We need a shaft seal for our split plummer blocks, size SNL 511-609, on a 50 mm shaft. They go to quarries and mills, on conveyors, fans and crushers. Customers keep losing bearings to stone dust, and the seals they use now cut a track in the shaft. I want one that keeps grease in and grit and rain splashes out, and leaves the shaft alone. There's no pressure or standing water. Surplus grease must be able to get out when they regrease.

The shaft is plain, 50 h9. Each housing opening has a seal groove 75.5 mm in diameter and 5 mm wide, between two lands of 67 mm bore. The outer land is up to 5 mm wide and ends at the housing's face. Those are catalogue sizes, so check them on the drawing. The cap lifts off, and the seal can go on the shaft before the bearing. Customers' shaft guards start 8 mm out from the housing face, so stay inside that.

Fans run up to 4,000 rpm, and the seal sees -30 to 130 °C. The shaft can tilt 0.3°, which puts it up to 0.25 mm off centre in the seal opening, and it can grow 0.8 mm lengthwise as it warms. Neither may wreck the seal. Anything that perishes with age has to be replaceable without lifting the cap. We'd sell about 5,000 a year, and each should cost us no more than €9 to make, everything included.

The designer's answer:

**What the shaft and the grit ask for**

The shaft surface runs at π × 0.050 × 4,000/60 = 10.5 m/s. A rubber lip running in grease is good for about 8 m/s, and with stone dust under it, it cuts the track the customers complain about. Felt is slower still. So nothing may slide on the shaft in normal running, and the seal has to be a narrow, winding gap full of grease.

The housing already offers half of that gap: a groove between two lands. I could bolt a stationary carrier to the housing and run a rotor inside it, which gives more turns, but it adds a second machined piece and its fastening to a €9 seal. I use the housing's own faces and make only the turning half, one ring.

**The path through the gap**

From the bearing outward the ring has a plain collar under the inner land, a narrow rib in the seal groove, a channel that takes the outer land, and a wide rib outside the housing. Dirt has to pass six short legs with five right-angle turns, after getting past a spinning rib that throws it off. Fresh grease pumped into the housing pushes the old grease out the same way. The narrow rib is bigger than the lands, which works because the housing is split and the shaft is lowered in.

The radial gap comes from the tilt. The shaft moves up to 0.25 mm off centre, and the ring can sit off centre on the shaft by half its bore play. I bore the ring to 50 G7, which is 50.034 mm at most. On the smallest h9 shaft, 49.938 mm, the play is 0.096 mm, so 0.05 mm to one side. With a gap of 0.5 mm, 0.5 - 0.25 - 0.05 = 0.2 mm remains. A gap of 0.35 mm would leave 0.05 mm, which the ring's run-out can use up. That sets the collar and channel floor at 66 mm and the narrow rib at 74.5 mm.

Axially, 0.3° moves the rim by 37 × 0.0052 = 0.2 mm. The ring can also rock on the shaft. Its bore is 12.1 mm long up to the cord groove, and when the two ends of that bore touch opposite sides of the smallest shaft, the rim has moved another 37 × 0.096/12.1 = 0.3 mm. That is why the bore is close: at 50.2 mm it would be 0.8 mm.

I make the narrow rib 3 mm wide, which leaves 1 mm each side. The channel is 7 mm wide, so the wide rib also stands 1 mm off the housing face when the outer land is the full 5 mm. A centred ring can then follow 0.5 mm of shaft growth, not 0.8. Opening the gaps alone would take 0.8 + 0.2 + 0.3 = 1.3 mm, and would let in more dirt everywhere. Instead, on a long shaft the fitter sets the cold ring 0.4 mm off centre, against the direction of growth. It then travels from 0.4 mm on one side to 0.4 mm on the other, with 0.6 mm of gap left at each end for the 0.2 mm of tilt and 0.3 mm of rocking.

The wide rib is 75.5 mm in diameter and 5.2 mm wide. It covers the mouth of the gap and reaches 4.25 mm up the face beyond the land's bore. The ring is 20 mm wide overall and stands 6.2 mm out of the housing, or 7.2 mm at the end of its float.

**Turning with the shaft, and letting go of it**

The ring has to turn with the shaft, seal its own bore, and still give way if the shaft grows further than planned. A shrink fit fails on the shaft tolerance: to grip the smallest shaft by 0.01 mm, it is stretched 0.072 mm by the largest. In iron that is up to 0.072/50 × 110,000 ≈ 160 MPa, too near the 200 MPa at which a common grade breaks. It also couldn't slip. Set screws mark the shaft, hold the ring rigidly and leave the bore open to dust.

A rubber cord squeezed between ring and shaft does all three jobs. A closed O-ring would too, but it couldn't be replaced with the ring on the shaft and the cap down. So I use an open length, fed in from outside through a slot under a thin lip.

That makes the cord hollow. The groove floor is 56.8 mm in diameter, 3.4 mm from the shaft, and a 4 mm cord is squeezed 15% there. The lip's bore is 54.5 mm, which leaves a slot of 2.25 mm. A solid 4 mm cord would have to be crushed by 44% to pass. A tube with a 1 mm wall folds flat to 2 mm, so it should go through and spring back behind the lip, which stands 1.15 mm proud of the groove floor. The squeezed tube spreads to about 4.3 mm, and the 6.4 mm groove gives it room.

The squeeze has to hold at the worst place. With a 3.9 mm tube, the smallest shaft and the ring hard over to one side, the space is 3.4 + 0.03 + 0.05 = 3.48 mm, so the tube is still pressed 0.42 mm.

I estimate the cord's pressure at 0.55 N per mm, so 0.55 × 157 = 86 N round the shaft. With dry friction of 0.5 it slips at 86 × 0.5 × 0.025 ≈ 1.1 Nm, or at 43 N lengthwise. On a greasy shaft, with friction near 0.14, it holds 0.3 Nm. I put the grease drag at about 0.1 Nm. At 4,000 rpm the cord's own weight takes about 0.05 N per mm off the pressure, which it can spare.

The cord is silicone, 70 Shore A. Nitrile hardens at 130 °C, and fluorocarbon rubber costs more and stiffens in deep cold. Silicone covers about -50 to 200 °C. The cord is cut to 171 mm for a mean circumference of 168 mm, so its ends are pressed together. It is stock tube, bought cut to length; a moulded ring would need tooling and would lose the open ends.

**An iron ring for €9**

The ring carries little. At 4,000 rpm the rim runs at 15.8 m/s, and the hoop stress is below 7,200 × 15.8² = 1.8 MPa. If the housing pushes the narrow rib with 50 N at its tip, over only 5 mm of rim, the root sees 50 × 4.25 / (5 × 3²/6) ≈ 28 MPa. Doubled for the corner there, 56 MPa is still below the roughly 90 MPa that a 200 MPa iron bears in endless bending. Grey iron is ample, and it turns cleanly in short chips.

Cutting the ring from 80 mm steel bar takes about 0.95 kg for a ring of 0.26 kg, and most of the rest becomes chips. At 5,000 a year a sand-casting pattern pays. The blank is a plain ring of roughly 0.6 kg with 2 to 2.6 mm of stock a side. Its bore moulds without a core, and the grooves, too narrow to cast, are left to the lathe.

Turning takes two set-ups. The first holds the casting and turns the collar end, leaving the tool's 0.4 mm nose radius at the collar's root. The second grips the collar and turns the ribs, channel, bore and cord groove together, so that the ribs run true to the bore. I ask for 0.1 mm run-out at most. The bore gets a finishing cut to hold G7. The channel is 7 mm wide and the cord groove 6.4 mm, so each takes two plunges of a stock 4 mm grooving insert. The lip is 1.5 mm thick so that it doesn't chip. Outer corners and the edges the cord passes get a 0.2 mm break. Where channel and cord groove overlap, 4.6 mm of wall remains. The ring is then washed and oiled.

**Putting it on the shaft**

Any burrs are first stoned off the shaft, since the bore fits closely. The ring slides on with its collar toward the bearing, then the bearing is mounted and packed. The ribs are greased, the shaft is lowered so that the narrow rib enters its groove, and the cap goes on. The fitter sets the ring in its float and feeds the dry cord under the lip with a blunt tool, turning the shaft, until the ends meet. Last, the shaft is turned by hand to check that nothing scrapes. An old cord is hooked out through the same slot.

**Check against the brief**

- Grit and splashes out, grease in: to be tested in dust and splashing water.
- No shaft wear: to be tested, with the cord's grip. Nothing slides on the shaft while the cord turns with it; if the cord slips, it rubs.
- Surplus grease gets out: not yet met. The gap is open, but grease pumped in hard could push the ring outward until the narrow rib closes it. On the collar's end, 43 N / 1,458 mm² = 0.03 MPa is enough, so the rib's outer face needs notches that let grease by. They aren't in the model yet.
- Fit to shaft and housing: met on catalogue sizes; lands and groove must be confirmed on the drawing before release.
- Inside the guard: met, 5.2 + 2 × 1 = 7.2 mm against 8 mm with the full 5 mm outer land. A narrower land adds its difference, so it must be at least 4.2 mm wide, to be confirmed on the drawing, or the channel made narrower to match.
- 4,000 rpm: met for the ring's strength, 1.8 MPa against 200 MPa. The cord's grip on a greasy shaft, about three times the estimated drag, is to be tested.
- -30 to 130 °C: met by the materials' temperature ratings, but not shown for the bore. At its tightest it has 0.009 mm of play, which a shaft 0.009 / (50 × 0.000012) = 15 °C hotter than the ring takes up, and then the ring can't slip. That difference must be worked out, and the bore opened if it is reached. Silicone can swell in hot grease, so the cord is to be tested in the customers' greases.
- Tilt: to be tested. On catalogue sizes 0.2 mm is left radially, or 0.15 mm after run-out. That is thin, and housing tolerances come out of it. If they use it up, the collar, channel floor and narrow rib must be turned smaller.
- 0.8 mm growth: not yet shown, and possible only with the cold ring set 0.4 mm off centre. Growth, tilt and rocking take 0.4 + 0.2 + 0.3 = 0.9 mm of the 1 mm gap. A gap of 0.7 mm would be 0.2 mm short. The last 0.1 mm has to cover the fitter's setting, the ribs' face run-out and the seal groove's tolerance, to be confirmed on the drawing. If it can't, the narrow rib must be thinner and the channel wider. If a rib does touch the housing, the shaft slips through the cord, and nothing brings the ring back. A gap of 1 mm also lets in more dirt than a narrower one, which the dust test has to judge.
- Cord replaceable with the cap on: to be tried, once the shaft guard is off. The folded cord's 2 mm has a 2.25 mm slot, but only about 2.2 mm where the ring leans on the shaft. If it jams, the lip must be bored wider.
- 5,000 a year: suits a cast blank and two turning set-ups.
- €9: not costed. The single ring, cast blank and stock tube serve it.

Bare iron is also unsolved: the oil protects it in store, but the outer face will rust in the rain. It needs a coating there, to be chosen and costed.

Next, all before release:

1. Check lands and groove on the housing's drawing, work out how much hotter than the ring the shaft gets, and add the narrow rib's notches.
2. Run the ring in dust and splashing water at up to 4,000 rpm, with the customers' greases, on a shaft that tilts and warms, and regrease it. Check the cord's grip and swelling, and the shaft for wear. Repeat the grip check after long heat, which sets silicone, and in stiff grease at -30 °C. Change the cord with the cap on.
3. Choose the outer face's coating, and cost the whole seal, notches included.

design.py (build123d, millimetres) builds the pieces and their assembly, and ends with product, the parts list, where each made piece names the folder of its shop programs. Its other words: bodies: what moves as one, the first standing still; joins: how the copies of a body hold; order: each copy with the way it comes from, and how far; show: about six seconds of the product at work; stands: false if it is held, hung or bolted down; spins: how it spins; tube: a soft hose that may be pinched shut; part_of: the larger machine; in_place: wound, tied or threaded where it sits; yearly: how many are made in a year; spec: the ratings, loads, sizes and flows of such a product.

FILE: design.py
"""Labyrinth seal for a split plummer block: an iron ring, and the hollow cord by which the shaft drives it."""
from math import degrees, pi

from build123d import *


# The machine's faces: shaft to ISO 286 h9, and the SNL 511-609 seal groove between its two lands
# Lands and groove have the usual catalogue sizes, to be confirmed on the housing's drawing
SHAFT_D = 50
LAND_D = 67
SEAL_GROOVE_D = 75.5
SEAL_GROOVE_W = 5
RADIAL_GAP = 0.5  # to lands and groove; 0.3 degrees of shaft tilt take half of it
AXIAL_GAP = 1  # each side of the narrow rib; shaft growth, tilt and the ring's rocking take 0.9

# Ring: closed all round, as it must be to seal and grip
BORE_PLAY = 0.02  # on the diameter, over the largest shaft; bored to G7, so that the ring can't rock far
BORE_D = SHAFT_D + BORE_PLAY
WIDTH = 20
COLLAR_D = LAND_D - 2 * RADIAL_GAP  # collar and channel floor run under the lands
COLLAR_W = 4.8
NARROW_RIB_D = SEAL_GROOVE_D - 2 * RADIAL_GAP  # runs in the seal groove
NARROW_RIB_W = SEAL_GROOVE_W - 2 * AXIAL_GAP
WIDE_RIB_D = 75.5  # flings dirt off outside the housing
WIDE_RIB_W = 5.2
GROOVE_D = 56.8
GROOVE_W = 6.4
LIP_D = 54.5  # the cord is fed in through the slot between lip and shaft
LIP_W = 1.5
EDGE_BREAK = 0.2  # spares the cord and the fitter's hands
COLLAR_ROOT_R = 0.4  # the turning tool's nose

# Cord: stock silicone tube
CORD_D = 4  # +-0.1, round until it is fitted
CORD_WALL = 1
CORD_SHORE = 70  # grips a dry shaft with about 1 Nm, ten times the drag of grease
CORD_EXTRA = 3  # cut longer than its groove, so that its ends stay pressed shut and it bears on the floor all round
CORD_BITE = 0.05  # drawn into the groove floor, on which it presses
CORD_SEAM = 0.02  # the hairline where its square-cut ends butt

# Places along the axis, from the collar's face
CHANNEL_FROM = COLLAR_W + NARROW_RIB_W
CHANNEL_TO = WIDTH - WIDE_RIB_W
GROOVE_TO = WIDTH - LIP_W
GROOVE_FROM = GROOVE_TO - GROOVE_W
CORD_AT = GROOVE_FROM + GROOVE_W / 2

# The cord as fitted: squeezed 15% between shaft and groove floor, it keeps its girth and spreads to an oval
CORD_H = (GROOVE_D - SHAFT_D) / 2 + CORD_BITE
CORD_W = CORD_H + pi / 2 * (CORD_D - CORD_H)
CORD_R = (SHAFT_D + CORD_H) / 2
CORD_LENGTH = 2 * pi * CORD_R + CORD_EXTRA

AXIS_Z = WIDE_RIB_D / 2


def band(start, width, diameter, mode=Mode.ADD):
    """One step of a half section about X, from the axis out to its diameter."""
    with Locations((start, 0)):
        Rectangle(width, diameter / 2, align=Align.MIN, mode=mode)


def make_labyrinth_ring():
    with BuildPart() as ring:
        with BuildSketch():
            band(0, WIDTH, COLLAR_D)
            band(COLLAR_W, NARROW_RIB_W, NARROW_RIB_D)
            band(CHANNEL_TO, WIDE_RIB_W, WIDE_RIB_D)
            band(0, WIDTH, BORE_D, Mode.SUBTRACT)
            band(GROOVE_FROM, GROOVE_W, GROOVE_D, Mode.SUBTRACT)
            band(GROOVE_TO, LIP_W, LIP_D, Mode.SUBTRACT)
        revolve(axis=Axis.X)
        circles = ring.edges().filter_by(GeomType.CIRCLE)
        roots = circles.filter_by(lambda edge: round(2 * edge.radius, 2) in (COLLAR_D, GROOVE_D) and edge.arc_center.X > EDGE_BREAK)
        chamfer(circles - roots, EDGE_BREAK)
        fillet(roots.sort_by(Axis.X)[0], COLLAR_ROOT_R)
    return ring.part


def make_hollow_cord():
    with BuildPart() as cord:
        with BuildSketch(Plane.XZ):
            with Locations((0, CORD_R)):
                SlotOverall(CORD_W, CORD_H)
                SlotOverall(CORD_W - 2 * CORD_WALL, CORD_H - 2 * CORD_WALL, mode=Mode.SUBTRACT)
        revolve(axis=Axis.X, revolution_arc=360 - degrees(CORD_SEAM / CORD_R))
    return cord.part


if __name__ == "__main__":
    assembly = Compound(children=[
        Location((0, 0, AXIS_Z)) * make_labyrinth_ring(),  # Labyrinth ring-1
        Location((CORD_AT, 0, AXIS_Z)) * make_hollow_cord(),  # Hollow cord-1
    ])

product = {
    "name": "Labyrinth seal for an SNL 511-609 split plummer block",
    "yearly": 5000,
    "part_of": "split plummer block SNL 511-609 with its 50 mm shaft",
    "stands": False,
    "pieces": {
        # The finish is bare grey iron, turned bright and oiled
        "Labyrinth ring": {"folder": "labyrinth_ring", "material": "cast iron", "finish": "bright steel"},
        "Hollow cord": {"bought": f"silicone tube {CORD_D} x {CORD_WALL}, {CORD_SHORE} Shore A, cut to {CORD_LENGTH:.0f} mm",
                        "material": "silicone", "finish": "black rubber", "tube": CORD_D, "grams": 2},
    },
    "bodies": {"seal": ["Labyrinth ring-1", "Hollow cord-1"]},
    # Butted into a hoop, the free cord is 1.6 larger across than the groove floor; the shaft then squeezes it 0.6 a side
    "joins": [["Hollow cord-1", "Labyrinth ring-1", "press"]],
    # The whole seal turns with the machine's shaft, and floats along it by AXIAL_GAP
    "spins": {"axis": [1, 0, 0], "at": [0, 0, AXIS_Z]},
    # The ring goes on the shaft and into the housing first; the cord is then fed in end first under the lip
    "order": [{"put": ["Labyrinth ring-1"]}, {"put": ["Hollow cord-1"], "in_place": "threaded"}],
    "show": [{"move": {"spin": 720}, "seconds": 6, "steady": True}],
    "spec": {
        "size": [WIDTH, WIDE_RIB_D, WIDE_RIB_D],
        "grams": 241,
        # The housing pushes on the narrow rib until the shaft slips through the cord
        "loads": [{"on": "Labyrinth ring-1", "newtons": 50, "way": [1, 0, 0],
                   "at": [COLLAR_W, 0, AXIS_Z + (COLLAR_D + NARROW_RIB_D) / 4]}],
        # The channel takes an outer land up to 5 wide; a plain SN housing with a felt groove has no room for this ring
        "mates": [["Labyrinth ring-1", f"plain shaft {SHAFT_D} h9"], ["Labyrinth ring-1", "SNL 511-609 seal groove"]],
    },
}
